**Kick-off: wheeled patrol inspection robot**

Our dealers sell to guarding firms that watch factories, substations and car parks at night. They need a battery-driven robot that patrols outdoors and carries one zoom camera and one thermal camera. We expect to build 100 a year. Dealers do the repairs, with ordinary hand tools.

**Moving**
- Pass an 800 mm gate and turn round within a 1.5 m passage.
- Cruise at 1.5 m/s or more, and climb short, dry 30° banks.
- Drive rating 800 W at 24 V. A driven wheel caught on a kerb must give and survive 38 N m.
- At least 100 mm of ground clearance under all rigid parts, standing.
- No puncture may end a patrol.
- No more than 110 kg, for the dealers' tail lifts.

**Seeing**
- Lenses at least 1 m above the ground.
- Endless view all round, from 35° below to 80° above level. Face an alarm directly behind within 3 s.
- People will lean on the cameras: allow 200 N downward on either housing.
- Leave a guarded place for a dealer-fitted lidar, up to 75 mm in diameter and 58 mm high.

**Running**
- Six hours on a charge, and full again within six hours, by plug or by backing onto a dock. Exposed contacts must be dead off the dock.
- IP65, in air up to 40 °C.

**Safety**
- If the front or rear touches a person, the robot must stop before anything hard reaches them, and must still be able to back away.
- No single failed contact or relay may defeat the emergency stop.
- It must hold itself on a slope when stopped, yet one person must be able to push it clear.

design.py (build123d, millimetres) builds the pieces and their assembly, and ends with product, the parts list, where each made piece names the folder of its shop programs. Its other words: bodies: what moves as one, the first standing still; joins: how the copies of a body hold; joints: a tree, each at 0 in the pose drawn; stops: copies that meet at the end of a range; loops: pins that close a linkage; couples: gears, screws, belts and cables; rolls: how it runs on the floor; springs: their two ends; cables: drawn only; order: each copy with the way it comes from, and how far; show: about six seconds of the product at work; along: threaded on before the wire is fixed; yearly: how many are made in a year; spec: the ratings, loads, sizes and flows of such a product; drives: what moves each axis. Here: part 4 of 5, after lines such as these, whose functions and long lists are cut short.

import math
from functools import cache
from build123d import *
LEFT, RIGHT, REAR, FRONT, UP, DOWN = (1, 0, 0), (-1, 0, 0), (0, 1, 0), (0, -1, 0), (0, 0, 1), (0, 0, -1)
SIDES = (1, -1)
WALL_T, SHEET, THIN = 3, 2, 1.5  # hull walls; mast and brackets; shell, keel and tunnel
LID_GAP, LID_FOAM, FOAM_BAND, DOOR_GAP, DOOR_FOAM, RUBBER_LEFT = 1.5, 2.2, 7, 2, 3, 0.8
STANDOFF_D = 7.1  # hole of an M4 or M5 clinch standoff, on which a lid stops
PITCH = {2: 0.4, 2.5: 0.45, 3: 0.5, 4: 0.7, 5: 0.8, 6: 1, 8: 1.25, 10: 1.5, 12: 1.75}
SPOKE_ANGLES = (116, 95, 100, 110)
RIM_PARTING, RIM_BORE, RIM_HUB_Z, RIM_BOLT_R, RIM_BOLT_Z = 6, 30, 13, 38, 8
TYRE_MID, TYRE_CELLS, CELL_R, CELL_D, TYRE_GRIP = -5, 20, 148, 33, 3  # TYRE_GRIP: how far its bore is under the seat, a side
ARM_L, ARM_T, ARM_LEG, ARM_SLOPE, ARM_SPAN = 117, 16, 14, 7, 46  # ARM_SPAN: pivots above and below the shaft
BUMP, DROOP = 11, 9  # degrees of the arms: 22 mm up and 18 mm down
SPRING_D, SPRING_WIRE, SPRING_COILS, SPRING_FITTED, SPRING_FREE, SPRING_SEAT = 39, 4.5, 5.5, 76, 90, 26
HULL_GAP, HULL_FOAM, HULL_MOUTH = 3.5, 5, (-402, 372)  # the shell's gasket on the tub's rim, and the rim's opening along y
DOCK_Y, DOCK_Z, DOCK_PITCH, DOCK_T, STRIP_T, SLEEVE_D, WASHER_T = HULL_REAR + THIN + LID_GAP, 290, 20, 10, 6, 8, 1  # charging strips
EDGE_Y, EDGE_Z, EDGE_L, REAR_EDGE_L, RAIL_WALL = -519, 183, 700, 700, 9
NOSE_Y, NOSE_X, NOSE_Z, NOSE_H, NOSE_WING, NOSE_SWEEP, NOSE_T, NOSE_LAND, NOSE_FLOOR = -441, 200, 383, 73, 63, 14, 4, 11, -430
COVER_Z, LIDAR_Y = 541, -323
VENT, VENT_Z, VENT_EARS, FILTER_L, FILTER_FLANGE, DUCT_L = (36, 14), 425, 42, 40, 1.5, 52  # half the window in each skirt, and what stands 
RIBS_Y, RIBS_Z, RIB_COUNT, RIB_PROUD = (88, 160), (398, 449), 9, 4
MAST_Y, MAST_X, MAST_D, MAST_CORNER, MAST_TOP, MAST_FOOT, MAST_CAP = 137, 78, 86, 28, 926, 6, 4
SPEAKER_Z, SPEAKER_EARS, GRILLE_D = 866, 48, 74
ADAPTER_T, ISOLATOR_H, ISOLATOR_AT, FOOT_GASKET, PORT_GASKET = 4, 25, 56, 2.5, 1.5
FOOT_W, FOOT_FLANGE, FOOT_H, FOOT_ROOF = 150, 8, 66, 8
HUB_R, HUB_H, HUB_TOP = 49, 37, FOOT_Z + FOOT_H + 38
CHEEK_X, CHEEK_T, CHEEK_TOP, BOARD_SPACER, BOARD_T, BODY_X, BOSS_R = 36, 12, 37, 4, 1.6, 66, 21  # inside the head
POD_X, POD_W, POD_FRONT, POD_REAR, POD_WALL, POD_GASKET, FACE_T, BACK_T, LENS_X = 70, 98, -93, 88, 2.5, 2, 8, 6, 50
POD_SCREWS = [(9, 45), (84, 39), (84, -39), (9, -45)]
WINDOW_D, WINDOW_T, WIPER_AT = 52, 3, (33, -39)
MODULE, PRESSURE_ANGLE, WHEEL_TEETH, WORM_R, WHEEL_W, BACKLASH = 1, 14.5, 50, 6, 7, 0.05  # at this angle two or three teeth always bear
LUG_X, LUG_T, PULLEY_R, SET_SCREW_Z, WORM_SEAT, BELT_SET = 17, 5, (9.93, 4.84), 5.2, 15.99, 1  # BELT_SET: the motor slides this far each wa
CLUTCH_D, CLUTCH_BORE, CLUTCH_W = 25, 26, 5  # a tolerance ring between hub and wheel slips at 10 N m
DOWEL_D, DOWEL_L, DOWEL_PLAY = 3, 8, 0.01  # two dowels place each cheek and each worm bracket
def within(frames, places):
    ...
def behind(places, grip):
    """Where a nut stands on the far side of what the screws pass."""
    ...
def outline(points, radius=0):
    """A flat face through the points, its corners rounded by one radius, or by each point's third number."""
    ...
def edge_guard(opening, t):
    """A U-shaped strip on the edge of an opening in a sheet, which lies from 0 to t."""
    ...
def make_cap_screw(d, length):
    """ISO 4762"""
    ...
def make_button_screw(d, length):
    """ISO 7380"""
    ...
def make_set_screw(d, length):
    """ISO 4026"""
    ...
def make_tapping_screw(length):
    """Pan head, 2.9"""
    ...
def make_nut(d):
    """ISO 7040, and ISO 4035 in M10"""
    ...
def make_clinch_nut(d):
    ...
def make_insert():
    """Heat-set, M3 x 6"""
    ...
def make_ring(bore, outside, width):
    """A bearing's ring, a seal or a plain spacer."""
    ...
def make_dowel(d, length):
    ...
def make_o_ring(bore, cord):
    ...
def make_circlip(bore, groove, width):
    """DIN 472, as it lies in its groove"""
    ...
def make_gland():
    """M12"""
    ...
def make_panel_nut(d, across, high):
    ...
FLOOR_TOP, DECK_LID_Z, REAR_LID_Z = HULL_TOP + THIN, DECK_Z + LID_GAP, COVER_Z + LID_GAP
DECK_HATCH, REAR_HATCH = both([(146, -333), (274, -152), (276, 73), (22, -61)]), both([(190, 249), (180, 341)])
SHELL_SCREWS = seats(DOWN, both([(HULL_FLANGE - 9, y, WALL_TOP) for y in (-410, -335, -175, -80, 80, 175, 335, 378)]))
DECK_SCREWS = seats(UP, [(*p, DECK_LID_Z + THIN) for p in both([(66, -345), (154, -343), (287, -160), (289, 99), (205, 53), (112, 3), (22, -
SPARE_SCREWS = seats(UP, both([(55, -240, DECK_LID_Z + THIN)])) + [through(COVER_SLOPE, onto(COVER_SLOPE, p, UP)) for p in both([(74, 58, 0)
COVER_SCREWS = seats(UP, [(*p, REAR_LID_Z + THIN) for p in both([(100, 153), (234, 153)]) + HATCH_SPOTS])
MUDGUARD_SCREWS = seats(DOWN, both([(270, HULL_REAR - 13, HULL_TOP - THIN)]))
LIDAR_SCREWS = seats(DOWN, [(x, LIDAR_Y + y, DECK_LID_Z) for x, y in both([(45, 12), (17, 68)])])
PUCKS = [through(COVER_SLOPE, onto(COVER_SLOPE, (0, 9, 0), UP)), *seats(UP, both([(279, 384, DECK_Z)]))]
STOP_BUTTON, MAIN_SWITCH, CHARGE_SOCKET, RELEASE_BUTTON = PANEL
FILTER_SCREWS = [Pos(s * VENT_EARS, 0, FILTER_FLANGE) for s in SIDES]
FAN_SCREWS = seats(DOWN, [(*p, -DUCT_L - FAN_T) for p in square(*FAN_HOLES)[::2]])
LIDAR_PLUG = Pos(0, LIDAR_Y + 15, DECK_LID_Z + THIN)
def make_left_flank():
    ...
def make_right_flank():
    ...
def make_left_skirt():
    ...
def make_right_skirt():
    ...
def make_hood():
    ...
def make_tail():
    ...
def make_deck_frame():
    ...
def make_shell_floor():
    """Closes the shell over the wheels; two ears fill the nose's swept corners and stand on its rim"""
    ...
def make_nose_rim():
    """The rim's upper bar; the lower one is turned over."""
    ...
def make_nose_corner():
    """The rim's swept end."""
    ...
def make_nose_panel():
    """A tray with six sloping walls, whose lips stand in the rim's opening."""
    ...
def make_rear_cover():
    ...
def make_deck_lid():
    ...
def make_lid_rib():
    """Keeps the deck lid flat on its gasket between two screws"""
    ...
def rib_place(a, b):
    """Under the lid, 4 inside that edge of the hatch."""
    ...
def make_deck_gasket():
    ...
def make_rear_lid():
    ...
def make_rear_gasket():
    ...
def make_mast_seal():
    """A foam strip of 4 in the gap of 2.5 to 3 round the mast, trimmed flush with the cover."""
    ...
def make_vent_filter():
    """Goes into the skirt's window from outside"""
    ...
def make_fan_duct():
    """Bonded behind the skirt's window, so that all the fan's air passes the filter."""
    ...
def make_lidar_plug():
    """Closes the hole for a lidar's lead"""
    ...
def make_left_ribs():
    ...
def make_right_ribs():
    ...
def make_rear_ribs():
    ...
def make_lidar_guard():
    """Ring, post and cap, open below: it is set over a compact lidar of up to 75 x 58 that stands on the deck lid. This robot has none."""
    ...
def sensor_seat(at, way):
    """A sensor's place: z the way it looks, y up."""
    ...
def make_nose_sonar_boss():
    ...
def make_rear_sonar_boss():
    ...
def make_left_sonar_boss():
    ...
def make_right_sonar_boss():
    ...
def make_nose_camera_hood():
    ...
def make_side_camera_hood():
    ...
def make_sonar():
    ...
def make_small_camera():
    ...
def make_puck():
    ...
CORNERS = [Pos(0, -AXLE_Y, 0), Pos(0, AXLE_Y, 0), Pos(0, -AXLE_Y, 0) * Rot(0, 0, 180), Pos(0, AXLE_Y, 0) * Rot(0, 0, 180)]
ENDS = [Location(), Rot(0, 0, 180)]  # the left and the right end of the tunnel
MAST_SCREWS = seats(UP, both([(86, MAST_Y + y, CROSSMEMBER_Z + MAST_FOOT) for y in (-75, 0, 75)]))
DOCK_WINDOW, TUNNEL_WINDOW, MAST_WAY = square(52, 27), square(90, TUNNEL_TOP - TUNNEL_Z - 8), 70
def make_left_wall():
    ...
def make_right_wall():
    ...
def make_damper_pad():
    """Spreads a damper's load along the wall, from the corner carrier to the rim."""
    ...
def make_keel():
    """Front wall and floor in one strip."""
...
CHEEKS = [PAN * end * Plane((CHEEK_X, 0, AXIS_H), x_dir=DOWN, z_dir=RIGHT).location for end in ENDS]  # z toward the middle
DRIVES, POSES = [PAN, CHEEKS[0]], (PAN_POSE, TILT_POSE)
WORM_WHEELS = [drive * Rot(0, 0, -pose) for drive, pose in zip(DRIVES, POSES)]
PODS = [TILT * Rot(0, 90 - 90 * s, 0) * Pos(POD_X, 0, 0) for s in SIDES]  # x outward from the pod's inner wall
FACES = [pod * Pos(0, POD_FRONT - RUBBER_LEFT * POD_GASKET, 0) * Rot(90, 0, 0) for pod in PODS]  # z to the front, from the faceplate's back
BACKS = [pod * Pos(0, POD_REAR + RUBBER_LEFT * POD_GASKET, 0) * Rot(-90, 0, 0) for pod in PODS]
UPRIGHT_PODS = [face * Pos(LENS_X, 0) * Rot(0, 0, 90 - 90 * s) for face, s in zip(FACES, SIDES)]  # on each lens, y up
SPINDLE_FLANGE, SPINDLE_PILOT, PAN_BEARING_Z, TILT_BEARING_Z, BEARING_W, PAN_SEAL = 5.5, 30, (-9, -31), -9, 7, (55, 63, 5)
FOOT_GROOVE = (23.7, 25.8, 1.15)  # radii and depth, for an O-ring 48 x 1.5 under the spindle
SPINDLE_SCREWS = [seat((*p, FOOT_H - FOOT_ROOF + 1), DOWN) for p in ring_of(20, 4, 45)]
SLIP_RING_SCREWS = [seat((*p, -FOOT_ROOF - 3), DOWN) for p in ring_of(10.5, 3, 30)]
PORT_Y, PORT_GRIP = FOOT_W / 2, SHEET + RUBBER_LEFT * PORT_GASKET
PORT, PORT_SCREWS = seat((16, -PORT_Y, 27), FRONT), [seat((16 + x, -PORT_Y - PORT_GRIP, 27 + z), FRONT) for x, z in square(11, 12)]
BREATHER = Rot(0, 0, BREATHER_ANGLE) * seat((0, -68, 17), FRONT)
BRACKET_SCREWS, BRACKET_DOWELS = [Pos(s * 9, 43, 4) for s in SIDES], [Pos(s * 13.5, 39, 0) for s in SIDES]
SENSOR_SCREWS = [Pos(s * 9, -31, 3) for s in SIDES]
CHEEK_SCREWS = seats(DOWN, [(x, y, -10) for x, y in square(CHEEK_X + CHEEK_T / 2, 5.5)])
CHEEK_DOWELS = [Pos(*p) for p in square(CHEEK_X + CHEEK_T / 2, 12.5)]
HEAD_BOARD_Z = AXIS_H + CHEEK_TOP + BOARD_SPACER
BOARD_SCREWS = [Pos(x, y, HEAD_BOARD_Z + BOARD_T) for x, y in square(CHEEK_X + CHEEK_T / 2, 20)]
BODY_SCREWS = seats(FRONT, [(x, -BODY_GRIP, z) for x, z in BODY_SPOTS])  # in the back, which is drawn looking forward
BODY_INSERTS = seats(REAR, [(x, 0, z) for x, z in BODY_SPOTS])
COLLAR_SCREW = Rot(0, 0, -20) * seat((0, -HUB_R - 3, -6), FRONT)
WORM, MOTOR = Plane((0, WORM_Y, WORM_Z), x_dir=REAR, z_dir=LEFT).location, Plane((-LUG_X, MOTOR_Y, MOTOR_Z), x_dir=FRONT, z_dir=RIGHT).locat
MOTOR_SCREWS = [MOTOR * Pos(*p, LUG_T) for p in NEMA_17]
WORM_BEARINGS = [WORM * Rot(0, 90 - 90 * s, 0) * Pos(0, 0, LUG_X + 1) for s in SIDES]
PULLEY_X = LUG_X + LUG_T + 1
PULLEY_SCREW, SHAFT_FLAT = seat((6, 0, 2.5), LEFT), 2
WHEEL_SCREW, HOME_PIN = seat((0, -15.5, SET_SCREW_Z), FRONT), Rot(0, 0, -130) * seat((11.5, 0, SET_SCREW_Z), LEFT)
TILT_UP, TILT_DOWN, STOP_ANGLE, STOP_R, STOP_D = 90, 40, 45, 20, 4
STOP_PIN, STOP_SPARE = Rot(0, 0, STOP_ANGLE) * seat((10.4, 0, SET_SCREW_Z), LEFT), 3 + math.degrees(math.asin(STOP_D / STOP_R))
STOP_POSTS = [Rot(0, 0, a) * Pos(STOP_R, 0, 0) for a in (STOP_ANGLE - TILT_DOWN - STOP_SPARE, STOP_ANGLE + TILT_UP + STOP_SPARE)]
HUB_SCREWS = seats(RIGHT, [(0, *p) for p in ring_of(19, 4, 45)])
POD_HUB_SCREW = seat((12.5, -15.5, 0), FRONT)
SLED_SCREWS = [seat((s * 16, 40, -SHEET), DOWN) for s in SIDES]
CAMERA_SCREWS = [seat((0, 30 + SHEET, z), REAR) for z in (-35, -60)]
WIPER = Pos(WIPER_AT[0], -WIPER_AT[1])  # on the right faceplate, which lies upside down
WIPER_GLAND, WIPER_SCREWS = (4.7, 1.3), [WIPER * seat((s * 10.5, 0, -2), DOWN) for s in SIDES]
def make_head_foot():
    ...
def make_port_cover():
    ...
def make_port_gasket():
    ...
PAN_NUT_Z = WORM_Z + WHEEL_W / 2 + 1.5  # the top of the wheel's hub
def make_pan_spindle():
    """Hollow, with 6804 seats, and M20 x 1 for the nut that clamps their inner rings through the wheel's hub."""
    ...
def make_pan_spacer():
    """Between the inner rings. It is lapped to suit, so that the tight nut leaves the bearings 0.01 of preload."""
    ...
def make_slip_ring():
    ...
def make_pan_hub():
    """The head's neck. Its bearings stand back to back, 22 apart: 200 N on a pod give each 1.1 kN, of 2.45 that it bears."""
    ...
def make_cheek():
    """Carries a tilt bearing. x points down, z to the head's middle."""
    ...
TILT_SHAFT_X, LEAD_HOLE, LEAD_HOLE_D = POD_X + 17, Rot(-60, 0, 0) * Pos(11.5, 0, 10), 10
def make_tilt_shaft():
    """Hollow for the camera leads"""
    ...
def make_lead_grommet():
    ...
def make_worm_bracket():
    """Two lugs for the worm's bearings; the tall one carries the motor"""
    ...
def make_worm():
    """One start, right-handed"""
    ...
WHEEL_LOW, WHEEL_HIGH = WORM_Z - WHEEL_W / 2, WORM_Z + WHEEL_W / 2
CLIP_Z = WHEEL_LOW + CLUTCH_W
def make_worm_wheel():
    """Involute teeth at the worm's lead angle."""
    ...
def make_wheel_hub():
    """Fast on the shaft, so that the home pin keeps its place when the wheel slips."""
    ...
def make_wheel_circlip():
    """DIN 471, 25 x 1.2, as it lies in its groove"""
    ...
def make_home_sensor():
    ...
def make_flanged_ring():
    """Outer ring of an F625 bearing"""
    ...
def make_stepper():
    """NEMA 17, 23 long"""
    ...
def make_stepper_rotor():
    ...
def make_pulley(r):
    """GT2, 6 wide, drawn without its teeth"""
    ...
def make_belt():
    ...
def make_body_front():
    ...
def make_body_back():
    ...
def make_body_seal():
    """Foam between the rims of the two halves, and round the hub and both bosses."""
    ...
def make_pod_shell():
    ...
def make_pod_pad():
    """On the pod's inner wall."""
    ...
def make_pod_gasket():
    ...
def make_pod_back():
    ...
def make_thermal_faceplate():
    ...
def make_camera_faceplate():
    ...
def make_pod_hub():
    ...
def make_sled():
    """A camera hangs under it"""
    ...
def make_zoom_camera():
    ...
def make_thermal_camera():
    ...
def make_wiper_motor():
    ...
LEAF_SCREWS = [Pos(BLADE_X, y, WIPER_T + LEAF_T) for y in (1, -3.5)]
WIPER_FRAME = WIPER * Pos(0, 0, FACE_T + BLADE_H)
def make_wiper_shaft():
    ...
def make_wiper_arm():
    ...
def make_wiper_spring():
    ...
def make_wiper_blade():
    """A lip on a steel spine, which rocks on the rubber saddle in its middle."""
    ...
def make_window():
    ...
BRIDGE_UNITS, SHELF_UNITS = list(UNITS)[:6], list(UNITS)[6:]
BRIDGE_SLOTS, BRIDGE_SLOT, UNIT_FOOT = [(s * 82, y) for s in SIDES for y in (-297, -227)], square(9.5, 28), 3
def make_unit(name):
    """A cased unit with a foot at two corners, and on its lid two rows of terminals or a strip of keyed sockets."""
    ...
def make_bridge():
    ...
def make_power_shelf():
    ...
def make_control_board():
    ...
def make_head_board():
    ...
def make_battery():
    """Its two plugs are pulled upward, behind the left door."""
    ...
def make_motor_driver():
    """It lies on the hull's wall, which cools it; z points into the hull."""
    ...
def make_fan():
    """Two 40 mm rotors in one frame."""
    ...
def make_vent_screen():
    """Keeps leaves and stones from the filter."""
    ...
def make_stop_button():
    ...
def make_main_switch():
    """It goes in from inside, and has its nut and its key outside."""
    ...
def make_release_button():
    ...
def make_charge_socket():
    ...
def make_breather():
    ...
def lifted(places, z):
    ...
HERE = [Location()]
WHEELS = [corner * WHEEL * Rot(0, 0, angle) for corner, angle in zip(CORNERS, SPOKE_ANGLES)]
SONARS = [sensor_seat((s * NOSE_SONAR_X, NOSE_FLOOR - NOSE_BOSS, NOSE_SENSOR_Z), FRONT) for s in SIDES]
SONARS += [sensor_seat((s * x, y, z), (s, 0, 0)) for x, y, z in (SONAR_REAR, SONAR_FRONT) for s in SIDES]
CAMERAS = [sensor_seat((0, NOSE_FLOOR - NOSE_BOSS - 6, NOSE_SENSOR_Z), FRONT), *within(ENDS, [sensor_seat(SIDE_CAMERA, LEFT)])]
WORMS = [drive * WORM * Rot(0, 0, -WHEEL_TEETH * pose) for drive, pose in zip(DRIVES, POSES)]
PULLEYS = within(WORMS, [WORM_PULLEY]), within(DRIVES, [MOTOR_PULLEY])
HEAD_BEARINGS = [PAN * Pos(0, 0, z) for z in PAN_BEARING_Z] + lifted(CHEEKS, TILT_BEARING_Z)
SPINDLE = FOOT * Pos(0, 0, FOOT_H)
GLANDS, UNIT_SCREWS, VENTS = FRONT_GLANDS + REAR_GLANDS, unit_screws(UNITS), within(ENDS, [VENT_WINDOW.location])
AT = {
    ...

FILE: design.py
    "Tyre": lifted(WHEELS, TYRE_MID), "Hub cap": lifted(WHEELS, RIM_HUB_Z), "Rim screw": within(WHEELS, RIM_SCREWS),
    # shell
    **dict.fromkeys(["Nose rim", "Nose corner"], [Pos(0, 0, NOSE_Z) * Rot(0, a, 0) * Pos(0, 0, -NOSE_Z) for a in (0, 180)]),
    "Shell screw": SHELL_SCREWS, "Shell standoff": lifted(SHELL_SCREWS, -SHEET - HULL_GAP - THIN), "Spare screw": SPARE_SCREWS, "Spare nut": behind(SPARE_SCREWS, THIN),
    "Lid screw": DECK_SCREWS + COVER_SCREWS, "Lid standoff": lifted(DECK_SCREWS + COVER_SCREWS, -2 * THIN - LID_GAP),
    "Lid rib": [rib_place(*DECK_HATCH[k:k + 2]) for k in (0, 1, 5, 6)], "Rear ribs": [Pos(0, sum(RIBS_Y) / 2, 0) * end for end in ENDS],
    **dict.fromkeys(["Vent filter", "Fan duct"], VENTS), "Fan": lifted(VENTS, -DUCT_L), "Fan screw": within(VENTS, FAN_SCREWS), "Filter screw": within(VENTS, FILTER_SCREWS),
    "Mudguard screw": MUDGUARD_SCREWS, "Mudguard nut": behind(MUDGUARD_SCREWS, 2 * THIN),
    "Lidar guard": [Pos(0, LIDAR_Y, DECK_LID_Z + THIN)], "Guard screw": LIDAR_SCREWS, "Lidar plug": [LIDAR_PLUG],
    "Nose sonar boss": SONARS[:2], "Rear sonar boss": SONARS[2:4], "Left sonar boss": SONARS[4:5], "Right sonar boss": SONARS[5:], "Sonar": SONARS,
    "Nose camera hood": CAMERAS[:1], "Side camera hood": CAMERAS[1:], "Small camera": CAMERAS,
    "Antenna puck": PUCKS, "Puck nut": behind(PUCKS, THIN),
    "Stop button": [STOP_BUTTON], "Main switch": [MAIN_SWITCH], "Charge socket": [CHARGE_SOCKET], "Release button": [RELEASE_BUTTON],
    "Panel nut": [MAIN_SWITCH, *behind([STOP_BUTTON, CHARGE_SOCKET, RELEASE_BUTTON], THIN)],
    # mast
    "Mast screw": MAST_SCREWS, "Grille": [SPEAKER], **dict.fromkeys(["Speaker", "Speaker gasket"], [sensor_seat((0, MAST_Y - MAST_D + SHEET, SPEAKER_Z), FRONT)]),
    "Speaker screw": SPEAKER_SCREWS, "Head coupler": [COUPLER_AT], "Coupler screw": within([COUPLER_AT], COUPLER_SCREWS),
    "Adapter plate": [Pos(0, MAST_Y, MAST_TOP + z) for z in (0, ADAPTER_T + ISOLATOR_H)], "Adapter sleeve": [Pos(0, MAST_Y, MAST_TOP + ADAPTER_T)],
    "Cap nut": behind(within([Pos(0, MAST_Y, MAST_TOP)], ISOLATORS), MAST_CAP), "Foot gasket": lifted([FOOT], -RUBBER_LEFT * FOOT_GASKET),
    "Isolator": within([Pos(0, MAST_Y, MAST_TOP + ADAPTER_T)], ISOLATORS), "Foot screw": lifted(within([FOOT], ISOLATORS), FOOT_FLANGE),
    # head
    "Head foot": [FOOT], "Port gasket": [FOOT * sensor_seat(PORT.position, FRONT)], "Port cover": lifted([FOOT * sensor_seat(PORT.position, FRONT)], PORT_GRIP - SHEET),
    "Port screw": within([FOOT], PORT_SCREWS), "Breather": [FOOT * BREATHER],
    **dict.fromkeys(["Pan spindle", "Slip ring"], [SPINDLE]),
    "Spindle screw": within([FOOT], SPINDLE_SCREWS), "Slip ring screw": within([SPINDLE], SLIP_RING_SCREWS),
    "Pan hub": [PAN], "Pan spacer": lifted([PAN], PAN_BEARING_Z[1] + BEARING_W), "Pan nut": lifted([PAN], PAN_NUT_Z), "Pan seal": lifted([PAN], -HUB_H), "Spindle O-ring": lifted([SPINDLE], -FOOT_GROOVE[2] / 2),
    "Cheek dowel": lifted(within([PAN], CHEEK_DOWELS), -DOWEL_L / 2), "Bracket dowel": lifted(within(DRIVES, BRACKET_DOWELS), -DOWEL_L / 2), "Lead grommet": [TILT * LEAD_HOLE],
    **dict.fromkeys(["Head bearing outer", "Head bearing inner"], HEAD_BEARINGS),
    "Head seal": lifted(CHEEKS, CHEEK_X - BODY_X),
    "Cheek": CHEEKS, "Cheek screw": within([PAN], CHEEK_SCREWS), "Tilt shaft": [TILT],
    **dict.fromkeys(["Worm bracket", "Belt", "Home sensor"], DRIVES),
    "Bracket screw": within(DRIVES, BRACKET_SCREWS), "Sensor screw": within(DRIVES, SENSOR_SCREWS),
    "Worm": WORMS, "Worm nut": lifted(WORMS, PULLEY_X), **dict.fromkeys(["Worm bearing outer", "Worm bearing inner"], within(DRIVES, WORM_BEARINGS)),
    **dict.fromkeys(["Wheel hub", "Worm wheel"], WORM_WHEELS), "Tolerance ring": lifted(WORM_WHEELS, WHEEL_LOW), "Wheel circlip": lifted(WORM_WHEELS, CLIP_Z),
    "Stop pin": within(WORM_WHEELS[1:], [STOP_PIN]), "Stop post": lifted(within(CHEEKS[:1], STOP_POSTS), -8), "Wheel screw": within(WORM_WHEELS, [WHEEL_SCREW]), "Home pin": within(WORM_WHEELS, [HOME_PIN]),
    **dict.fromkeys(["Stepper", "Stepper rotor"], within(DRIVES, [MOTOR])), "Stepper screw": within(DRIVES, MOTOR_SCREWS),
    "Worm pulley": PULLEYS[0], "Motor pulley": PULLEYS[1], "Pulley screw": [pulley * PULLEY_SCREW for pair in zip(*PULLEYS) for pulley in pair],
    "Head board": [PAN * Pos(0, 0, HEAD_BOARD_Z)], "Board spacer": within([PAN], lifted(BOARD_SCREWS, -BOARD_T - BOARD_SPACER)),
    "Head board screw": within([PAN], BOARD_SCREWS),
    **dict.fromkeys(["Body front", "Body seal"], [PAN]), "Body back": [PAN * ENDS[1]], "Body screw": within([PAN * ENDS[1]], BODY_SCREWS),
    "Body insert": within([PAN], BODY_INSERTS), "Collar screw": [PAN * COLLAR_SCREW],
    **dict.fromkeys(["Pod shell", "Pod hub", "Pod pad"], PODS), "Pod hub screw": within(PODS, HUB_SCREWS), "Pod set screw": within(PODS, [POD_HUB_SCREW]),
    "Thermal faceplate": FACES[:1], "Camera faceplate": FACES[1:], "Pod gasket": FACES + BACKS, "Pod back": BACKS,
    "Face screw": within(FACES, [Pos(*p, FACE_T - 3.2) for p in POD_SCREWS]), "Back screw": within(BACKS, [Pos(*p, BACK_T - 3.2) for p in POD_SCREWS]),
    "Germanium window": lifted(UPRIGHT_PODS[:1], FACE_T - WINDOW_T), "Glass window": lifted(UPRIGHT_PODS[1:], FACE_T - WINDOW_T),
    "Sled": UPRIGHT_PODS, "Sled screw": within(UPRIGHT_PODS, SLED_SCREWS), "Camera screw": within(UPRIGHT_PODS, CAMERA_SCREWS),
    "Thermal camera": UPRIGHT_PODS[:1], "Zoom camera": UPRIGHT_PODS[1:],
    **dict.fromkeys(["Wiper motor", "Wiper shaft"], [FACES[1] * WIPER]), "Wiper screw": within(FACES[1:], WIPER_SCREWS), "Wiper O-ring": lifted([FACES[1] * WIPER], WIPER_GLAND[1] / 2),
    **dict.fromkeys(["Wiper arm", "Wiper spring", "Wiper blade"], [FACES[1] * WIPER_FRAME]), "Leaf screw": within([FACES[1] * WIPER_FRAME], LEAF_SCREWS),
}


def placed(piece, part):
    """The copies of a piece; one that is drawn where it stands has no entry in AT."""
    return [place * part for place in AT.get(piece, HERE)]


if __name__ == "__main__":
    assembly = Compound(children=[
        *placed("Keel", make_keel()),  # Keel
        *placed("Left wall", make_left_wall()),  # Left wall
        *placed("Right wall", make_right_wall()),  # Right wall
        *placed("Rear wall", make_rear_wall()),  # Rear wall
        *placed("Tunnel half", make_tunnel_half()),  # Tunnel half
        *placed("Door frame", make_door_frame()),  # Door frame
        *placed("Front beam", make_front_beam()),  # Front beam
        *placed("Skid plate", make_skid_plate()),  # Skid plate
        *placed("Rear beam", make_rear_beam()),  # Rear beam
        *placed("Rear stub", make_rear_stub()),  # Rear stub
        *placed("Damper pad", make_damper_pad()),  # Damper pad
        *placed("Crossmember", make_crossmember()),  # Crossmember
        *placed("Door gasket", make_door_gasket()),  # Door gasket
        *placed("Dock gasket", make_dock_gasket()),  # Dock gasket
        *placed("Deck gasket", make_deck_gasket()),  # Deck gasket
        *placed("Rear gasket", make_rear_gasket()),  # Rear gasket
        *placed("Pod gasket", make_pod_gasket()),  # Pod gasket
        *placed("Foot gasket", make_foot_gasket()),  # Foot gasket
        *placed("Port gasket", make_port_gasket()),  # Port gasket
        *placed("Adapter sleeve", make_adapter_sleeve()),  # Adapter sleeve
        *placed("Battery tray", make_battery_tray()),  # Battery tray
        *placed("Bridge", make_bridge()),  # Bridge
        *placed("Power shelf", make_power_shelf()),  # Power shelf
        *placed("Canopy", make_canopy()),  # Canopy
        *placed("Sled", make_sled()),  # Sled
        *placed("Dock block", make_dock_block()),  # Dock block
        *placed("Dock strip", make_dock_strip()),  # Dock strip
        *placed("Left horn", make_left_horn()),  # Left horn
        *placed("Right horn", make_right_horn()),  # Right horn
        *placed("Centre block", make_centre_block()),  # Centre block
        *placed("Speaker gasket", make_speaker_gasket()),  # Speaker gasket
        *placed("Worm bracket", make_worm_bracket()),  # Worm bracket
        *placed("Cheek", make_cheek()),  # Cheek
        *placed("Pod hub", make_pod_hub()),  # Pod hub
        *placed("Upper bar", make_upper_bar()),  # Upper bar
        *placed("Lower bar", make_lower_bar()),  # Lower bar
        *placed("Lid rib", make_lid_rib()),  # Lid rib
        *placed("Front rail", make_front_rail()),  # Front rail
        *placed("Rear rail", make_rear_rail()),  # Rear rail
        *placed("Lamp bracket", make_lamp_bracket()),  # Lamp bracket
        *placed("Wiper arm", make_wiper_arm()),  # Wiper arm
        *placed("Corner carrier", make_corner_carrier()),  # Corner carrier
        *placed("Wishbone", make_wishbone()),  # Wishbone
        *placed("Upright", make_upright()),  # Upright
        *placed("Clevis", make_clevis()),  # Clevis
        *placed("Hub axle", make_hub_axle()),  # Hub axle
        *placed("Hub spacer", make_hub_spacer()),  # Hub spacer
        *placed("Spring", make_spring()),  # Spring
        *placed("Rim", make_rim()),  # Rim
        *placed("Hub cap", make_hub_cap()),  # Hub cap
        *placed("Tyre", make_tyre()),  # Tyre
        *placed("Battery door", make_battery_door()),  # Battery door
        *placed("Side plate", make_side_plate()),  # Side plate
        *placed("Left wing", make_left_wing()),  # Left wing
        *placed("Right wing", make_right_wing()),  # Right wing
        *placed("Shell floor", make_shell_floor()),  # Shell floor
        *placed("Adapter plate", make_adapter_plate()),  # Adapter plate
        *placed("Left skirt", make_left_skirt()),  # Left skirt
        *placed("Right skirt", make_right_skirt()),  # Right skirt
        *placed("Left flank", make_left_flank()),  # Left flank
        *placed("Right flank", make_right_flank()),  # Right flank
        *placed("Hood", make_hood()),  # Hood
        *placed("Tail", make_tail()),  # Tail
        *placed("Deck frame", make_deck_frame()),  # Deck frame
        *placed("Deck lid", make_deck_lid()),  # Deck lid
        *placed("Mast foot", make_mast_foot()),  # Mast foot
        *placed("Mast front", make_mast_front()),  # Mast front
        *placed("Mast back", make_mast_back()),  # Mast back
        *placed("Mast cap", make_mast_cap()),  # Mast cap
        *placed("Grille", make_grille()),  # Grille
        *placed("Port cover", make_port_cover()),  # Port cover
        *placed("Nose rim", make_nose_rim()),  # Nose rim
        *placed("Nose corner", make_nose_corner()),  # Nose corner
        *placed("Nose panel", make_nose_panel()),  # Nose panel
        *placed("Rear cover", make_rear_cover()),  # Rear cover
        *placed("Rear lid", make_rear_lid()),  # Rear lid
        *placed("Nose sonar boss", make_nose_sonar_boss()),  # Nose sonar boss
        *placed("Nose camera hood", make_nose_camera_hood()),  # Nose camera hood
        *placed("Rear sonar boss", make_rear_sonar_boss()),  # Rear sonar boss
        *placed("Left sonar boss", make_left_sonar_boss()),  # Left sonar boss
        *placed("Right sonar boss", make_right_sonar_boss()),  # Right sonar boss
        *placed("Side camera hood", make_side_camera_hood()),  # Side camera hood
        *placed("Lidar guard", make_lidar_guard()),  # Lidar guard
        *placed("Body front", make_body_front()),  # Body front
        *placed("Body back", make_body_back()),  # Body back
        *placed("Head foot", make_head_foot()),  # Head foot
        *placed("Pan hub", make_pan_hub()),  # Pan hub
        *placed("Pan spacer", make_pan_spacer()),  # Pan spacer
        *placed("Pod back", make_pod_back()),  # Pod back
        *placed("Thermal faceplate", make_thermal_faceplate()),  # Thermal faceplate
        *placed("Camera faceplate", make_camera_faceplate()),  # Camera faceplate
        *placed("Pod shell", make_pod_shell()),  # Pod shell
        *placed("Pan spindle", make_pan_spindle()),  # Pan spindle
        *placed("Tilt shaft", make_tilt_shaft()),  # Tilt shaft
        *placed("Wheel hub", make_wheel_hub()),  # Wheel hub
        *placed("Worm", make_worm()),  # Worm
        *placed("Worm wheel", make_worm_wheel()),  # Worm wheel
        *placed("Control board", make_control_board()),  # Control board
        *placed("Head board", make_head_board()),  # Head board
        *placed("Hull rim", make_hull_rim()),  # Hull rim
        *placed("Hull gasket", make_hull_gasket()),  # Hull gasket
        *placed("Belly lid", make_belly_lid()),  # Belly lid
        *placed("Belly gasket", make_belly_gasket()),  # Belly gasket
        *placed("Fan duct", make_fan_duct()),  # Fan duct
        *placed("Left ribs", make_left_ribs()),  # Left ribs
        *placed("Right ribs", make_right_ribs()),  # Right ribs
        *placed("Rear ribs", make_rear_ribs()),  # Rear ribs
        *placed("Pod pad", make_pod_pad()),  # Pod pad
        *placed("Wiper spring", make_wiper_spring()),  # Wiper spring
        *placed("Gearmotor", make_gearmotor()),  # Gearmotor
        *placed("Gearmotor shaft", make_gearmotor_shaft()),  # Gearmotor shaft
        *placed("Cardan yoke", make_cardan_yoke()),  # Cardan yoke
        *placed("Cardan cross", make_cardan_cross()),  # Cardan cross
        *placed("Cardan sleeve", make_cardan_sleeve()),  # Cardan sleeve
        *placed("Cardan spline", make_cardan_spline()),  # Cardan spline
        *placed("Cardan boot", make_cardan_boot()),  # Cardan boot
        *placed("Boot cuff", make_boot_cuff()),  # Boot cuff
        *placed("Damper body", make_damper_body()),  # Damper body
        *placed("Damper rod", make_damper_rod()),  # Damper rod
        *placed("Preload ring", make_ring(28, 44, 6)),  # Preload ring
        *placed("Pivot bush", make_bush()),  # Pivot bush
        *placed("Pivot screw", make_shoulder_screw()),  # Pivot screw
        *placed("Hub bearing outer", make_ring(27.2, 42, 12)),  # Hub bearing outer
        *placed("Hub bearing inner", make_ring(20, 27, 12)),  # Hub bearing inner
        *placed("Hub circlip", make_circlip(42, 44.5, 1.75)),  # Hub circlip
        *placed("Locknut", make_locknut()),  # Locknut
        *placed("Axle key", make_axle_key()),  # Axle key
        *placed("Shaft seal", make_ring(13.9, 26.1, 7)),  # Shaft seal
        *placed("Carrier O-ring", make_o_ring(56, 2)),  # Carrier O-ring
        *placed("Wiper O-ring", make_o_ring(3, 1)),  # Wiper O-ring
        *placed("Battery", make_battery()),  # Battery
        *placed("Motor driver", make_motor_driver()),  # Motor driver
        *placed("Computer", make_unit("Computer")),  # Computer
        *placed("Router", make_unit("Router")),  # Router
        *placed("Sonar hub", make_unit("Sonar hub")),  # Sonar hub
        *placed("Inertial unit", make_unit("Inertial unit")),  # Inertial unit
        *placed("RTK receiver", make_unit("RTK receiver")),  # RTK receiver
        *placed("Remote receiver", make_unit("Remote receiver")),  # Remote receiver
        *placed("Fuse block", make_unit("Fuse block")),  # Fuse block
        *placed("Contactor", make_unit("Contactor")),  # Contactor
        *placed("Charge unit", make_unit("Charge unit")),  # Charge unit
        *placed("Drive fuses", make_unit("Drive fuses")),  # Drive fuses
        *placed("Converter 12 V", make_unit("Converter 12 V")),  # Converter 12 V
        *placed("Converter 5 V", make_unit("Converter 5 V")),  # Converter 5 V
        *placed("Fan", make_fan()),  # Fan
        *placed("Vent filter", make_vent_filter()),  # Vent filter
        *placed("Vent screen", make_vent_screen()),  # Vent screen
        *placed("Drain valve", make_drain_valve()),  # Drain valve
        *placed("Lidar plug", make_lidar_plug()),  # Lidar plug
        *placed("Shim", make_shim()),  # Shim
        *placed("Strip sleeve", make_ring(4.3, SLEEVE_D, DOCK_T)),  # Strip sleeve
        *placed("Strip washer", make_ring(4.3, 9, WASHER_T)),  # Strip washer
        *placed("Bridge edge strip", edge_guard(outline(BRIDGE_SLOT, 8), SHEET)),  # Bridge edge strip
        *placed("Tunnel edge strip", edge_guard(outline(TUNNEL_WINDOW, 10), THIN)),  # Tunnel edge strip
        *placed("Mast edge strip", edge_guard(Face(Wire.make_circle(MAST_WAY / 2)), SHEET)),  # Mast edge strip
        *placed("Plate post", make_plate_post()),  # Plate post
        *placed("Front edge", make_safety_edge(EDGE_L)),  # Front edge
        *placed("Rear edge", make_safety_edge(REAR_EDGE_L)),  # Rear edge
        *placed("Lamp", make_lamp()),  # Lamp
        *placed("Lamp lens", make_lamp_lens()),  # Lamp lens
        *placed("Gland", make_gland()),  # Gland
        *placed("Gland nut", make_panel_nut(12, 17, 4)),  # Gland nut
        *placed("Sonar", make_sonar()),  # Sonar
        *placed("Small camera", make_small_camera()),  # Small camera
        *placed("Antenna puck", make_puck()),  # Antenna puck
        *placed("Puck nut", make_nut(10)),  # Puck nut
        *placed("Stop button", make_stop_button()),  # Stop button
        *placed("Main switch", make_main_switch()),  # Main switch
        *placed("Release button", make_release_button()),  # Release button
        *placed("Charge socket", make_charge_socket()),  # Charge socket
        *placed("Panel nut", make_panel_nut(22, 26, 4)),  # Panel nut
        *placed("Speaker", make_speaker()),  # Speaker
        *placed("Head coupler", make_head_coupler()),  # Head coupler
        *placed("Isolator", make_isolator()),  # Isolator
        *placed("Mast seal", make_mast_seal()),  # Mast seal
        *placed("Body seal", make_body_seal()),  # Body seal
        *placed("Body insert", make_insert()),  # Body insert
        *placed("Tolerance ring", make_ring(CLUTCH_D - 0.04, CLUTCH_BORE + 0.04, CLUTCH_W)),  # Tolerance ring
        *placed("Wheel circlip", make_wheel_circlip()),  # Wheel circlip
        *placed("Stop pin", make_dowel(STOP_D, 12)),  # Stop pin
        *placed("Stop post", make_dowel(STOP_D, 16)),  # Stop post
        *placed("Breather", make_breather()),  # Breather
        *placed("Slip ring", make_slip_ring()),  # Slip ring
        *placed("Head bearing outer", make_ring(24, 32, 7)),  # Head bearing outer
        *placed("Head bearing inner", make_ring(20, 23.8, 7)),  # Head bearing inner
        *placed("Pan nut", make_locknut()),  # Pan nut
        *placed("Pan seal", make_ring(PAN_SEAL[0] - 0.1, PAN_SEAL[1] + 0.1, PAN_SEAL[2])),  # Pan seal
        *placed("Spindle O-ring", make_o_ring(48, 1.5)),  # Spindle O-ring
        *placed("Lead grommet", make_lead_grommet()),  # Lead grommet
        *placed("Head seal", make_ring(23.9, 32.1, 4)),  # Head seal
        *placed("Worm bearing outer", make_flanged_ring()),  # Worm bearing outer
        *placed("Worm bearing inner", make_ring(5, 8.5, 5)),  # Worm bearing inner
        *placed("Stepper", make_stepper()),  # Stepper
        *placed("Stepper rotor", make_stepper_rotor()),  # Stepper rotor
        *placed("Worm pulley", make_pulley(PULLEY_R[0])),  # Worm pulley
        *placed("Motor pulley", make_pulley(PULLEY_R[1])),  # Motor pulley
        *placed("Belt", make_belt()),  # Belt
        *placed("Home pin", make_dowel(2, 10)),  # Home pin
        *placed("Cheek dowel", make_dowel(DOWEL_D, DOWEL_L)),  # Cheek dowel
        *placed("Bracket dowel", make_dowel(DOWEL_D, DOWEL_L)),  # Bracket dowel
        *placed("Home sensor", make_home_sensor()),  # Home sensor
        *placed("Germanium window", make_window()),  # Germanium window
        *placed("Glass window", make_window()),  # Glass window
        *placed("Thermal camera", make_thermal_camera()),  # Thermal camera
        *placed("Zoom camera", make_zoom_camera()),  # Zoom camera
        *placed("Wiper motor", make_wiper_motor()),  # Wiper motor
        *placed("Wiper shaft", make_wiper_shaft()),  # Wiper shaft
        *placed("Wiper blade", make_wiper_blade()),  # Wiper blade
        *placed("Board spacer", make_ring(3.2, 6, BOARD_SPACER)),  # Board spacer
        *placed("Standoff", make_ring(3, 4.2, 8)),  # Standoff
        *placed("Lid standoff", make_ring(4, STANDOFF_D, THIN + LID_GAP)),  # Lid standoff
        *placed("Dock standoff", make_ring(4, STANDOFF_D, THIN + LID_GAP)),  # Dock standoff
        *placed("Door standoff", make_ring(4, STANDOFF_D, SHEET + DOOR_GAP)),  # Door standoff
        *placed("Belly standoff", make_ring(4, STANDOFF_D, THIN + LID_GAP)),  # Belly standoff
        *placed("Shell standoff", make_ring(5, STANDOFF_D, THIN + HULL_GAP)),  # Shell standoff
        *placed("Clevis nut", make_clinch_nut(5)),  # Clevis nut
        *placed("Beam nut", make_clinch_nut(5)),  # Beam nut
        *placed("Crossmember nut", make_clinch_nut(5)),  # Crossmember nut
        *placed("Mast nut", make_clinch_nut(6)),  # Mast nut
        *placed("Cap nut", make_clinch_nut(6)),  # Cap nut
        *placed("Tray nut", make_clinch_nut(5)),  # Tray nut
        *placed("Post nut", make_clinch_nut(5)),  # Post nut
        *placed("Shelf nut", make_clinch_nut(4)),  # Shelf nut
        *placed("Unit nut", make_clinch_nut(4)),  # Unit nut
        *placed("Mudguard nut", make_clinch_nut(4)),  # Mudguard nut
        *placed("Spare nut", make_clinch_nut(4)),  # Spare nut
        *placed("Eye nut", make_nut(8)),  # Eye nut
        *placed("Lamp foot nut", make_nut(6)),  # Lamp foot nut
        *placed("Lamp pivot nut", make_nut(5)),  # Lamp pivot nut
        *placed("Worm nut", make_nut(5)),  # Worm nut
        *placed("Carrier screw", make_cap_screw(6, 16)),  # Carrier screw
        *placed("Gearbox screw", make_cap_screw(5, 20)),  # Gearbox screw

        *placed("Eye screw", make_cap_screw(8, 40)),  # Eye screw
        *placed("Rim screw", make_cap_screw(8, 16)),  # Rim screw
        *placed("Horn screw", make_cap_screw(6, 16)),  # Horn screw
        *placed("Block screw", make_cap_screw(5, 12)),  # Block screw
        *placed("Shell screw", make_cap_screw(5, 8)),  # Shell screw
        *placed("Mast screw", make_cap_screw(6, 12)),  # Mast screw
        *placed("Lamp pivot screw", make_cap_screw(5, 45)),  # Lamp pivot screw
        *placed("Rail screw", make_cap_screw(4, 10)),  # Rail screw
        *placed("Body screw", make_cap_screw(3, 20)),  # Body screw
        *placed("Spindle screw", make_cap_screw(4, 12)),  # Spindle screw
        *placed("Slip ring screw", make_cap_screw(3, 8)),  # Slip ring screw
        *placed("Cheek screw", make_cap_screw(4, 20)),  # Cheek screw
        *placed("Bracket screw", make_cap_screw(3, 10)),  # Bracket screw
        *placed("Sensor screw", make_cap_screw(3, 8)),  # Sensor screw
        *placed("Face screw", make_cap_screw(3, 14)),  # Face screw
        *placed("Back screw", make_cap_screw(3, 12)),  # Back screw
        *placed("Wiper screw", make_cap_screw(2, 6)),  # Wiper screw
        *placed("Leaf screw", make_cap_screw(2, 3)),  # Leaf screw
        *placed("Strip screw", make_cap_screw(4, 16)),  # Strip screw
        *placed("Dock screw", make_button_screw(4, 14)),  # Dock screw
        *placed("Crossmember screw", make_button_screw(5, 10)),  # Crossmember screw
        *placed("Battery screw", make_button_screw(5, 10)),  # Battery screw
        *placed("Tray screw", make_button_screw(5, 8)),  # Tray screw
        *placed("Door screw", make_button_screw(4, 6)),  # Door screw
        *placed("Belly screw", make_button_screw(4, 6)),  # Belly screw
        *placed("Plate screw", make_button_screw(4, 8)),  # Plate screw
        *placed("Mudguard screw", make_button_screw(4, 6)),  # Mudguard screw
        *placed("Post screw", make_button_screw(5, 10)),  # Post screw
        *placed("Driver screw", make_button_screw(4, 10)),  # Driver screw
        *placed("Unit screw", make_button_screw(4, 8)),  # Unit screw
        *placed("Shelf screw", make_button_screw(4, 10)),  # Shelf screw
        *placed("Control board screw", make_button_screw(3, 6)),  # Control board screw
        *placed("Wing screw", make_button_screw(5, 8)),  # Wing screw
        *placed("Lamp foot screw", make_button_screw(6, 14)),  # Lamp foot screw
        *placed("Arm clevis screw", make_button_screw(5, 16)),  # Arm clevis screw
        *placed("Wall clevis screw", make_button_screw(5, 12)),  # Wall clevis screw
        *placed("Lid screw", make_button_screw(4, 5)),  # Lid screw
        *placed("Spare screw", make_button_screw(4, 5)),  # Spare screw
        *placed("Screen screw", make_button_screw(3, 4)),  # Screen screw
        *placed("Speaker screw", make_button_screw(3, 8)),  # Speaker screw
        *placed("Coupler screw", make_button_screw(3, 8)),  # Coupler screw
        *placed("Foot screw", make_button_screw(6, 20)),  # Foot screw
        *placed("Port screw", make_button_screw(3, 8)),  # Port screw
        *placed("Stepper screw", make_button_screw(3, 8)),  # Stepper screw
        *placed("Head board screw", make_button_screw(3, 10)),  # Head board screw
        *placed("Collar screw", make_button_screw(3, 8)),  # Collar screw
        *placed("Pod hub screw", make_button_screw(4, 8)),  # Pod hub screw
        *placed("Sled screw", make_button_screw(3, 6)),  # Sled screw
        *placed("Camera screw", make_button_screw(3, 6)),  # Camera screw
        *placed("Yoke screw", make_cap_screw(6, 16)),  # Yoke screw
        *placed("Wheel screw", make_set_screw(5, 6)),  # Wheel screw
        *placed("Pod set screw", make_set_screw(5, 6)),  # Pod set screw
        *placed("Pulley screw", make_set_screw(3, 4)),  # Pulley screw
        *placed("Fan screw", make_tapping_screw(25)),  # Fan screw
        *placed("Filter screw", make_tapping_screw(9.5)),  # Filter screw
        *placed("Guard screw", make_tapping_screw(9.5)),  # Guard screw
    ])


# ---------------------------------------------------------------- the product

STEEL, ALU_SHEET, ALU, ALU_SECTION = "mild steel S235", "aluminium 5052-H32", "aluminium 6061-T6", "aluminium 6063-T6"
BLACK, WHITE, BLUE = "black paint", "white paint", "#2c4c8c paint"
GEARMOTOR = "geared brushless servo motor 24 V 200 W 3000 rpm, right-angle 32:1, with spring brake, Hall sensors and encoder"
CARDAN, DAMPER_UNIT = "sliding cardan shaft DIN 808 14 x 28 with clamping hubs, in grease-filled boots with band clamps", "oil damper 144 x 27 with bump rubber, for a coil spring"
HUB_BEARING = "sealed ball bearing 6004-2RS C3"
STEPPER, WIPER_UNIT, LAMP = "stepper motor NEMA 17 x 23, 1 A, 0.13 N m", "geared servo motor N20 5 V, 298:1, with flange and 13 mm D-shaft", "LED spot lamp 24 V 10 W, IP67"


def made(name, material, finish, **more):
    return {"folder": name.lower().replace(" ", "_"), "material": material, "finish": finish, **more}


def bought(name, finish, grams, **more):
    return {"bought": name, "finish": finish, "grams": grams, **more}


def thread(male, d, pitch, z0, z1):
    return {"male": male, "d": d, "pitch": pitch, "from": [0, 0, z0], "to": [0, 0, z1]}


def spot(place, *local):
    return [round(v, 4) for v in (place * Pos(*(local or (0, 0, 0)))).position]


def way(place, local=UP):
    return [round(v, 6) for v in (place * Pos(*local)).position - place.position]


def threads_at(places, d, depth, start=0):
    return [{"male": False, "d": d, "pitch": PITCH[d], "from": spot(p, 0, 0, -start), "to": spot(p, 0, 0, -start - depth)} for p in places]


def names(*pieces, part=(0, 1)):
    """The copies of these pieces; with part = (k, n), the k-th of n equal shares of each."""
    k, n = part
    return [f"{piece}-{i + 1}" for piece in pieces for count in [len(AT.get(piece, HERE))] for i in range(k * count // n, (k + 1) * count // n)]


def place_of(copy):
    piece, _, number = copy.rpartition("-")
    return AT.get(piece, HERE)[int(number) - 1]


def put(copies, comes_from=None, travel=60, **more):
    copies = names(copies) if isinstance(copies, str) and copies[0] != "@" else [copies] if isinstance(copies, str) else copies
    return [{"put": copies, **({"from": list(comes_from), "travel": travel} if comes_from else {}), **more}]


def along_z(copies, travel=30, sign=1, singly=False):
    """Steps for copies that each come in along their own z."""
    steps = {}
    for copy in names(copies) if isinstance(copies, str) else copies:
        steps.setdefault(tuple(round(sign * v, 5) + 0 for v in way(place_of(copy))), []).append(copy)
    return [step for direction, some in steps.items() for lot in ([[c] for c in some] if singly else [some]) for step in put(lot, direction, travel)]


def group(name, *steps):
    return [{"group": name, "steps": sum(steps, [])}]


def joined(kind, ones, others):
    """Joins each copy of ones to its share of others, or to the one other."""
    ones, others = [names(x) if isinstance(x, str) else x for x in (ones, others)]
    return [[one, others[k * len(others) // len(ones)], kind] for k, one in enumerate(ones)]


def welds(*pairs):
    return [[*(n if n[-1].isdigit() else n + "-1" for n in pair), "weld"] for pair in pairs]


def hinge(name, on, moves, at, axis, **more):
    return {"name": name, "type": "hinge", "on": on, "moves": moves, "at": list(at), "axis": list(axis), **more}


CORNER_NAMES = ("front left", "rear left", "front right", "rear right")


def corner_of(k):
    """One corner's bodies, joints, loops, joins and steps."""
    c, tag = CORNERS[k], CORNER_NAMES[k]
    mine = lambda *pieces: names(*pieces, part=(k, 4))
    half = lambda j, *pieces: names(*pieces, part=(2 * k + j, 8))
    lower, upper, upright, wheel, output, case, rod_, inner, sleeve, spline, outer = [f"{tag} {b}" for b in (
        "lower arm", "upper arm", "upright", "wheel", "output", "damper", "damper rod", "inner cross", "sleeve", "spline", "outer cross")]
    out, pivot, along, back = way(c, LEFT), way(c, REAR), way(c * DAMPER), way(c, RIGHT)
    ends, middle = [way(c, tuple(v)) for v in cardan_pins(SPOKE_ANGLES[k])]
    crosses, eyes = [spot(c, *p) for p in CROSSES], [spot(c, *p) for p in damper_ends()]
    pins = mine("Pivot screw")
    bodies = {lower: half(0, "Wishbone", "Pivot bush"), upper: half(1, "Wishbone", "Pivot bush") + half(0, "Clevis", "Eye screw", "Eye nut") + mine("Arm clevis screw"),
              upright: mine("Upright", "Hub bearing outer", "Hub circlip") + pins[2:4] + pins[6:],
              wheel: mine("Hub axle", "Hub bearing inner", "Hub spacer", "Locknut", "Axle key", "Rim", "Tyre", "Hub cap", "Rim screw") + half(1, "Cardan yoke", "Yoke screw", "Boot cuff"),
              output: mine("Gearmotor shaft") + half(0, "Cardan yoke", "Yoke screw", "Boot cuff"), inner: half(0, "Cardan cross"), outer: half(1, "Cardan cross"),
              sleeve: mine("Cardan sleeve", "Cardan boot"), spline: mine("Cardan spline"), case: mine("Damper body", "Preload ring", "Spring"), rod_: mine("Damper rod")}
    joints = [hinge(lower, "frame", lower, spot(c * ARMS[0]), pivot, range=[-BUMP, DROOP], holds_by="load"),  # the ground moves it against its spring
              hinge(upright, lower, upright, spot(c * ARMS[0], ARM_L, 0, 0), pivot),
              hinge(upper, "frame", upper, spot(c * ARMS[1]), pivot), hinge(case, "frame", case, eyes[1], pivot),
              {"name": rod_, "type": "slide", "on": case, "moves": rod_, "at": eyes[0], "axis": along},
              hinge(wheel, upright, wheel, spot(c * WHEEL), LEFT), hinge(output, "frame", output, spot(c * OUTPUT), LEFT),
              hinge(inner, output, inner, crosses[0], ends), hinge(sleeve, inner, sleeve, crosses[0], middle),
              {"name": spline, "type": "slide", "on": sleeve, "moves": spline, "at": crosses[1], "axis": way(c, tuple(CARDAN_WAY))}, hinge(outer, spline, outer, crosses[1], middle)]
    loops = [{"between": [upper, upright], "at": spot(c * ARMS[1], ARM_L, 0, 0), "axis": pivot}, {"between": [rod_, upper], "at": eyes[0], "axis": pivot},
             *[{"between": [outer, wheel], "at": [round(c + s * 11 * e, 4) for c, e in zip(crosses[1], ends)], "axis": ends} for s in SIDES]]
    joins = (joined("press", mine("Pivot bush"), mine("Wishbone")) + joined("clamp", mine("Cardan yoke"), mine("Gearmotor shaft", "Hub axle")) + joined("press", mine("Hub bearing inner", "Axle key"), mine("Hub axle"))
             + joined("press", mine("Shaft seal"), mine("Corner carrier")) + joined("press", mine("Tyre", "Hub cap"), mine("Rim")) + joined("snap", mine("Hub circlip"), mine("Upright")))
    bearings = [half(j, "Hub bearing outer", "Hub bearing inner") for j in (0, 1)]
    drive = (put(mine("Carrier O-ring"), out, 20) + put(mine("Corner carrier"), out) + along_z(mine("Carrier screw"), 20)
             + put(mine("Gearmotor", "Gearmotor shaft"), path=[[31 * v for v in back], [0, 0, 260]]) + along_z(mine("Gearbox screw")) + put(mine("Shaft seal"), out, 40))
    steps = (put(half(1, "Clevis"), out) + along_z(mine("Wall clevis screw"))
             + put(mine("Cardan yoke", "Cardan cross", "Cardan sleeve", "Cardan spline", "Cardan boot", "Boot cuff"), out)
             + group(upright, put(mine("Upright")), put(bearings[0], back), put(mine("Hub spacer"), back), put(bearings[1], back), put(mine("Hub circlip"), back, 20),
                     put(mine("Hub axle"), out, 90), put(mine("Locknut"), back, 40), put(mine("Axle key"), way(WHEELS[k], LEFT), 10))
             + put("@" + upright, out) + along_z(mine("Yoke screw"), 70))
    for j, arm in enumerate((lower, upper)):
        clevis = put(half(0, "Clevis"), way(c * ARMS[1]), 30) + along_z(mine("Arm clevis screw")) if j else []
        steps += group(arm, put(half(j, "Wishbone")), along_z(half(j, "Pivot bush"), 16, -1), clevis) + put("@" + arm, UP if j else DOWN, 30) + along_z(half(j, "Pivot screw"), 42)
    steps += (group(case, put(mine("Damper body", "Damper rod")), put(mine("Spring"), along, 140), put(mine("Preload ring"), along))
              + put("@" + case, way(c, (0.8, 0, 0.6)), 22) + along_z(mine("Eye screw"), 45) + along_z(mine("Eye nut"), 15))
    # The tyre is a closed ring that is levered over the rim's lip
    mount = (group(wheel, put(mine("Rim")), put(mine("Tyre"), in_place="opened"), put(mine("Hub cap"), out, 20)) + put("@" + wheel, out, 100) + along_z(mine("Rim screw")))
    spring = {"copy": mine("Spring")[0], "from": [rod_, spot(c * DAMPER, 0, 0, SPRING_SEAT)], "to": [case, spot(c * DAMPER, 0, 0, SPRING_SEAT + SPRING_FITTED)]}
    return {"bodies": bodies, "joints": joints, "loops": loops, "joins": joins, "drive": drive, "steps": steps, "mount": mount, "springs": [spring],
            "stops": [{"joint": lower, "at": end, "between": mine("Damper body", "Damper rod")} for end in (-BUMP, DROOP)],
            # 0.64 N m x 32 x 0.93, and twice that for a short time; 562 deg/s is 1.78 m/s
            "drives": [{"joint": wheel, "by": mine("Gearmotor", "Gearmotor shaft"), "rated": 19, "peak": 38, "speed": 562, "brake": True}]}


def worm_drive_of(k):
    """The pan or the tilt drive: stepper, 2:1 belt and 50:1 worm."""
    d, axis = DRIVES[k], ("pan", "tilt")[k]
    mine = lambda *pieces: names(*pieces, part=(k, 2))
    half = lambda j, *pieces: names(*pieces, part=(2 * k + j, 4))
    worm, rotor, x, minus = f"{axis} worm", f"{axis} rotor", way(d, LEFT), way(d, RIGHT)
    fit = (group(worm, put(mine("Worm bracket")), put(mine("Worm"), x, 70), put(half(0, "Worm bearing outer", "Worm bearing inner"), x, 20),
                 put(half(1, "Worm bearing outer", "Worm bearing inner"), minus, 20), put(mine("Worm nut"), x, 12), put(mine("Worm pulley"), minus, 20), along_z(half(0, "Pulley screw"), 6))
           + put("@" + worm, way(d, REAR)) + along_z(mine("Bracket dowel"), 20) + along_z(mine("Bracket screw"), 20) + put(mine("Stepper", "Stepper rotor"), x, 20) + along_z(mine("Stepper screw"), 12)
           + put(mine("Motor pulley"), minus, 14) + along_z(half(1, "Pulley screw"), 6) + put(mine("Belt"), in_place="wound"))  # an endless belt, laid on with the motor slid in
    return {"bodies": {worm: mine("Worm", "Worm nut", "Worm pulley", "Worm bearing inner") + half(0, "Pulley screw"), rotor: mine("Stepper rotor", "Motor pulley") + half(1, "Pulley screw")},
            "joints": [hinge(worm, "head", worm, spot(d * WORM), x), hinge(rotor, "head", rotor, spot(d * MOTOR), x)],
            "couples": [{"follows": worm, "drive": axis, "ratio": -WHEEL_TEETH, "between": mine("Worm", "Worm wheel")},
                        {"follows": rotor, "drive": worm, "between": mine("Motor pulley", "Worm pulley"), "belt": mine("Belt")[0]}],
            "joins": joined("press", mine("Worm bearing outer"), mine("Worm bracket")) + joined("press", mine("Home pin", "Tolerance ring"), mine("Wheel hub")) + joined("press", mine("Worm wheel"), mine("Tolerance ring"))
                     + joined("snap", mine("Wheel circlip"), mine("Wheel hub")),
            # 0.11 N m pull-out x 100 x 0.43; on 24 V about 1.7 N m are left at 100 deg/s. There is no brake: the worm locks itself at 4.8 degrees,
            # and under vibration the stepper's detent torque of 0.008 N m x 100 still holds the pods' 0.4 N m
            "drives": [{"joint": axis, "by": mine("Stepper", "Stepper rotor"), "rated": 3, "peak": 4.5, "speed": (100, 50)[k]}],
            "fit": fit, "sensor": put(mine("Home sensor"), way(d, FRONT), 30) + along_z(mine("Sensor screw"), 10),
            "wheel": group(f"{axis} wheel", put(mine("Wheel hub")), put(mine("Tolerance ring"), way(d), 10), put(mine("Worm wheel"), way(d), 10), put(mine("Wheel circlip"), way(d), 10),
                           along_z(mine("Home pin") + names("Stop pin") * k, 10))}


def pod_steps(k):
    mine = lambda *pieces: names(*pieces, part=(k, 2))
    out, front, rear = way(PODS[k], LEFT), way(FACES[k]), way(BACKS[k])
    plate, window, camera = [("Thermal faceplate", "Germanium window", "Thermal camera"), ("Camera faceplate", "Glass window", "Zoom camera")][k]
    wiper = put("Wiper O-ring", rear, 10) + put(names("Wiper motor", "Wiper shaft"), rear, 20) + along_z("Wiper screw", 10) if k else []
    wiper += group("wiper", put("Wiper arm"), put("Wiper spring", front, 10), along_z("Leaf screw", 8), put("Wiper blade", rear, 10)) + put("@wiper", front, 10) if k else []
    return (group(f"pod {k}", put(mine("Pod shell")), put(mine("Pod hub"), path=[[30 * v for v in out], [130 * v for v in front]]), along_z(mine("Pod hub screw"), 12), put(mine("Pod pad"), way(PODS[k], RIGHT), 10))
            + put(f"@pod {k}", out) + along_z(mine("Pod set screw"), 8)
            + group(f"face {k}", put(plate), put(window, front, 10), wiper, put(mine("Sled"), rear), along_z(mine("Sled screw"), 8), put(camera, rear, 110), along_z(mine("Camera screw"), 8))
            + put([f"Pod gasket-{k + 1}"], front, 10) + put(f"@face {k}", front, 110) + along_z(mine("Face screw"), 20)
            + put([f"Pod gasket-{k + 3}"], rear, 10) + put(mine("Pod back"), rear, 10) + along_z(mine("Back screw"), 20))


corners, worm_drives = [corner_of(k) for k in range(4)], [worm_drive_of(k) for k in range(2)]
gather = lambda key, parts: [item for part in parts for item in part.get(key, [])]
pan, tilt = worm_drives
head_x, walls = way(PAN, LEFT), names("Left wall", "Right wall")
head_bearing = lambda k: names("Head bearing outer", "Head bearing inner", part=(k, 4))
first, second = (0, 2), (1, 2)

DECK_NUTS, COVER_NUTS = names("Lid standoff")[:len(DECK_SCREWS)], names("Lid standoff")[len(DECK_SCREWS):]
on_bridge, on_shelf = slice(2 * len(BRIDGE_UNITS)), slice(2 * len(BRIDGE_UNITS), None)

HULL_STEPS = (put("Keel") + put("Left wall", LEFT) + put("Right wall", RIGHT) + put("Rear wall", REAR)
              + group("tunnel", put(["Tunnel half-1"]), put(["Tunnel half-2"], UP)) + put("@tunnel", LEFT, 360) + put(["Door frame-1"], LEFT) + put(["Door frame-2"], RIGHT)
              + group("beam", put("Front beam"), along_z("Beam nut", 8)) + put("@beam", FRONT) + put("Skid plate", DOWN) + put("Rear stub", REAR) + put("Rear beam", REAR)
              + put(names("Damper pad", part=first), LEFT, 10) + put(names("Damper pad", part=second), RIGHT, 10)
              + put("Hull rim", UP) + along_z("Clevis nut", 8) + along_z(names("Dock standoff", "Door standoff", "Belly standoff"), 8, -1) + along_z("Gland") + along_z("Gland nut", 30)
              + put("Tunnel edge strip", in_place="wound") + put("Dock gasket", REAR, 10)
              + group("dock", put("Dock block"), along_z("Strip sleeve", 12), put("Dock strip", REAR), along_z("Strip washer", 5), along_z("Strip screw")) + put("@dock", REAR, 30) + along_z("Dock screw"))
ELECTRIC_STEPS = (
    put(names("Motor driver", part=first), path=[[-10, 0, 0], [0, 0, 160]]) + put(names("Motor driver", part=second), path=[[10, 0, 0], [0, 0, 160]]) + along_z("Driver screw", 15)
    + group("shelf", put("Power shelf"), along_z(names("Shelf nut", part=second) + names("Unit nut")[on_shelf], 8), put(names(*SHELF_UNITS), UP), along_z(names("Unit screw")[on_shelf], 12))
    + put("@shelf", path=[[0, -12, 0], [0, 0, 120]])
    + group("bridge", put("Bridge"), along_z(names("Shelf nut", part=first) + names("Unit nut")[on_bridge], 8), put("Standoff", DOWN, 12), put("Bridge edge strip", in_place="wound"),
            put(names(*BRIDGE_UNITS), UP), along_z(names("Unit screw")[on_bridge], 12), put("Control board", UP), along_z("Control board screw", 10)) + put("@bridge", UP) + along_z("Shelf screw", 12)
    + group("crossmember", put("Crossmember"), along_z(names("Crossmember nut", "Mast nut"), 8), put("Mast edge strip", in_place="wound")) + put("@crossmember", UP) + along_z("Crossmember screw", 12) + put("Shim", UP, 16)
    + put("Belly gasket", DOWN, 10) + group("belly", put("Belly lid"), put("Drain valve", UP, 15)) + put("@belly", DOWN, 20) + along_z("Belly screw", 12)
    + group("battery", put("Battery tray"), along_z("Tray nut", 8), put("Battery", UP), along_z("Battery screw", 12)) + put("@battery", LEFT, 500))
for k, out in enumerate((LEFT, RIGHT)):
    ELECTRIC_STEPS += (put([f"Door gasket-{k + 1}"], out) + group(f"door {k}", put([f"Battery door-{k + 1}"]), along_z([f"Post nut-{k + 1}"], 8)) + put(f"@door {k}", out)
                       + along_z(names("Door screw", "Tray screw", "Plate post", part=(k, 2)), 14))
BUMPER_STEPS = (put("Front rail", FRONT) + put("Rear rail", REAR) + along_z("Rail screw", 32) + put("Front edge", LEFT, 750) + put("Rear edge", LEFT, 750)
                + group("carrier", put("Lower bar"), put("Centre block", FRONT), along_z("Block screw"), put("Left horn", LEFT, 12), put("Upper bar", RIGHT, 12), put("Right horn", RIGHT, 12))
                + put("@carrier", UP, 25) + along_z("Horn screw", 40) + put("Canopy", path=[[0, 0, 25], [0, -80, 0]]) + put(names("Left wing", "Right wing"), UP) + along_z("Wing screw", 34, singly=True)
                + put("Lamp bracket", UP) + along_z(names("Lamp foot screw", "Lamp foot nut"), 15)
                + put(names("Lamp", "Lamp lens", part=first), UP, 25) + put(names("Lamp", "Lamp lens", part=second), UP, 25) + along_z("Lamp pivot screw", 47) + along_z("Lamp pivot nut", 13))
MAST_STEPS = (group("cap", put("Mast cap"), along_z("Cap nut", 8))
              + group("mast", put("Mast foot"), put("Mast front", UP), put("Mast back", REAR), put("@cap", UP)) + put("@mast", UP) + along_z("Mast screw", 20))
MAST_FITTINGS = (put("Head coupler", path=[[0, -60, 0], [0, 0, 110]]) + along_z("Coupler screw", 12) + group("speaker", put("Speaker"), put("Speaker gasket", FRONT, 10))
                 + put("@speaker", path=[[0, 60, 0], [0, 0, 130]]) + along_z("Speaker screw", 12) + put("Grille", FRONT, 10))
SHELL_STEPS = (group("deck frame", put("Deck frame"), along_z(DECK_NUTS, 8, -1)) + group("rear cover", put("Rear cover"), along_z(COVER_NUTS, 8, -1), along_z(names("Spare nut", part=second), 8))
               + group("nose", put("Nose panel"), put("Nose rim", FRONT, 20), put("Nose corner", FRONT, 30))
               + [step for k in range(2) for step in group(f"fan {k}", put([f"Fan duct-{k + 1}"]), along_z([f"Fan-{k + 1}"], 20, -1), along_z(names("Fan screw", part=(k, 2))))]
               + group("shell", put("Shell floor"), along_z("Mudguard nut", 8), along_z("Shell standoff", 8, -1), put("Left skirt", LEFT), put("Right skirt", RIGHT), put("Tail", REAR), put("Left flank", (0.8, 0, 0.6)), put("Right flank", (-0.8, 0, 0.6)),
                     put("Hood", UP), put("@deck frame", UP), put("@nose", FRONT), put("@rear cover", UP),
                     *[put(f"@fan {k}", path=[[-15 * v for v in way(VENTS[k])], [-56 * s, -70, 0], [0, 0, 150]]) for k, s in enumerate(SIDES)], along_z("Vent filter", 45), along_z("Filter screw", 12),
                     put(["Left ribs-1", "Rear ribs-1"], LEFT), put(["Right ribs-1", "Rear ribs-2"], RIGHT),
                     along_z(names("Nose sonar boss", "Rear sonar boss", "Left sonar boss", "Right sonar boss", "Nose camera hood", "Side camera hood")),
                     along_z(names("Sonar", "Small camera")), along_z(names("Antenna puck", "Stop button", "Release button", "Charge socket"), 45), put("Main switch", path=[way(MAIN_SWITCH, (0, 0, -32)), [0, -70, 0], [0, 0, 110]]), along_z(["Puck nut-1"], 20),
                     *[put([f"Puck nut-{k}"], path=[[0, 0, -16], [-220 * s, -60, 0]]) for k, s in zip((2, 3), SIDES)], along_z(names("Panel nut")[:1]),
                     put(names("Panel nut")[1:], path=[way(STOP_BUTTON, (0, 0, -45)), [0, -45, 0], [0, 0, 110]]))
               + put("Hull gasket", UP, 540) + put("@shell", UP, 640) + along_z("Shell screw", 75, singly=True) + along_z("Mudguard screw", 15) + put("Deck gasket", UP) + put("Rear gasket", UP, 400)
               + group("deck", put("Deck lid"), along_z(names("Spare nut", part=first), 8), put("Lid rib", DOWN, 20), put("Lidar plug", UP, 10), put("Lidar guard", UP), along_z("Guard screw", 12)) + put("@deck", UP) + put("Rear lid", UP, 400)
               + along_z(names("Lid screw", "Spare screw"), 12) + put("Mast seal", in_place="wound"))
for k, out in enumerate((LEFT, RIGHT)):
    SHELL_STEPS += (group(f"side plate {k}", put([f"Side plate-{k + 1}"]), along_z([f"Vent screen-{k + 1}"], 20, -1), along_z(names("Screen screw", part=(k, 2)), 12)) + put(f"@side plate {k}", out, 90)
                    + along_z(names("Plate screw", "Post screw", part=(k, 2)), 14))
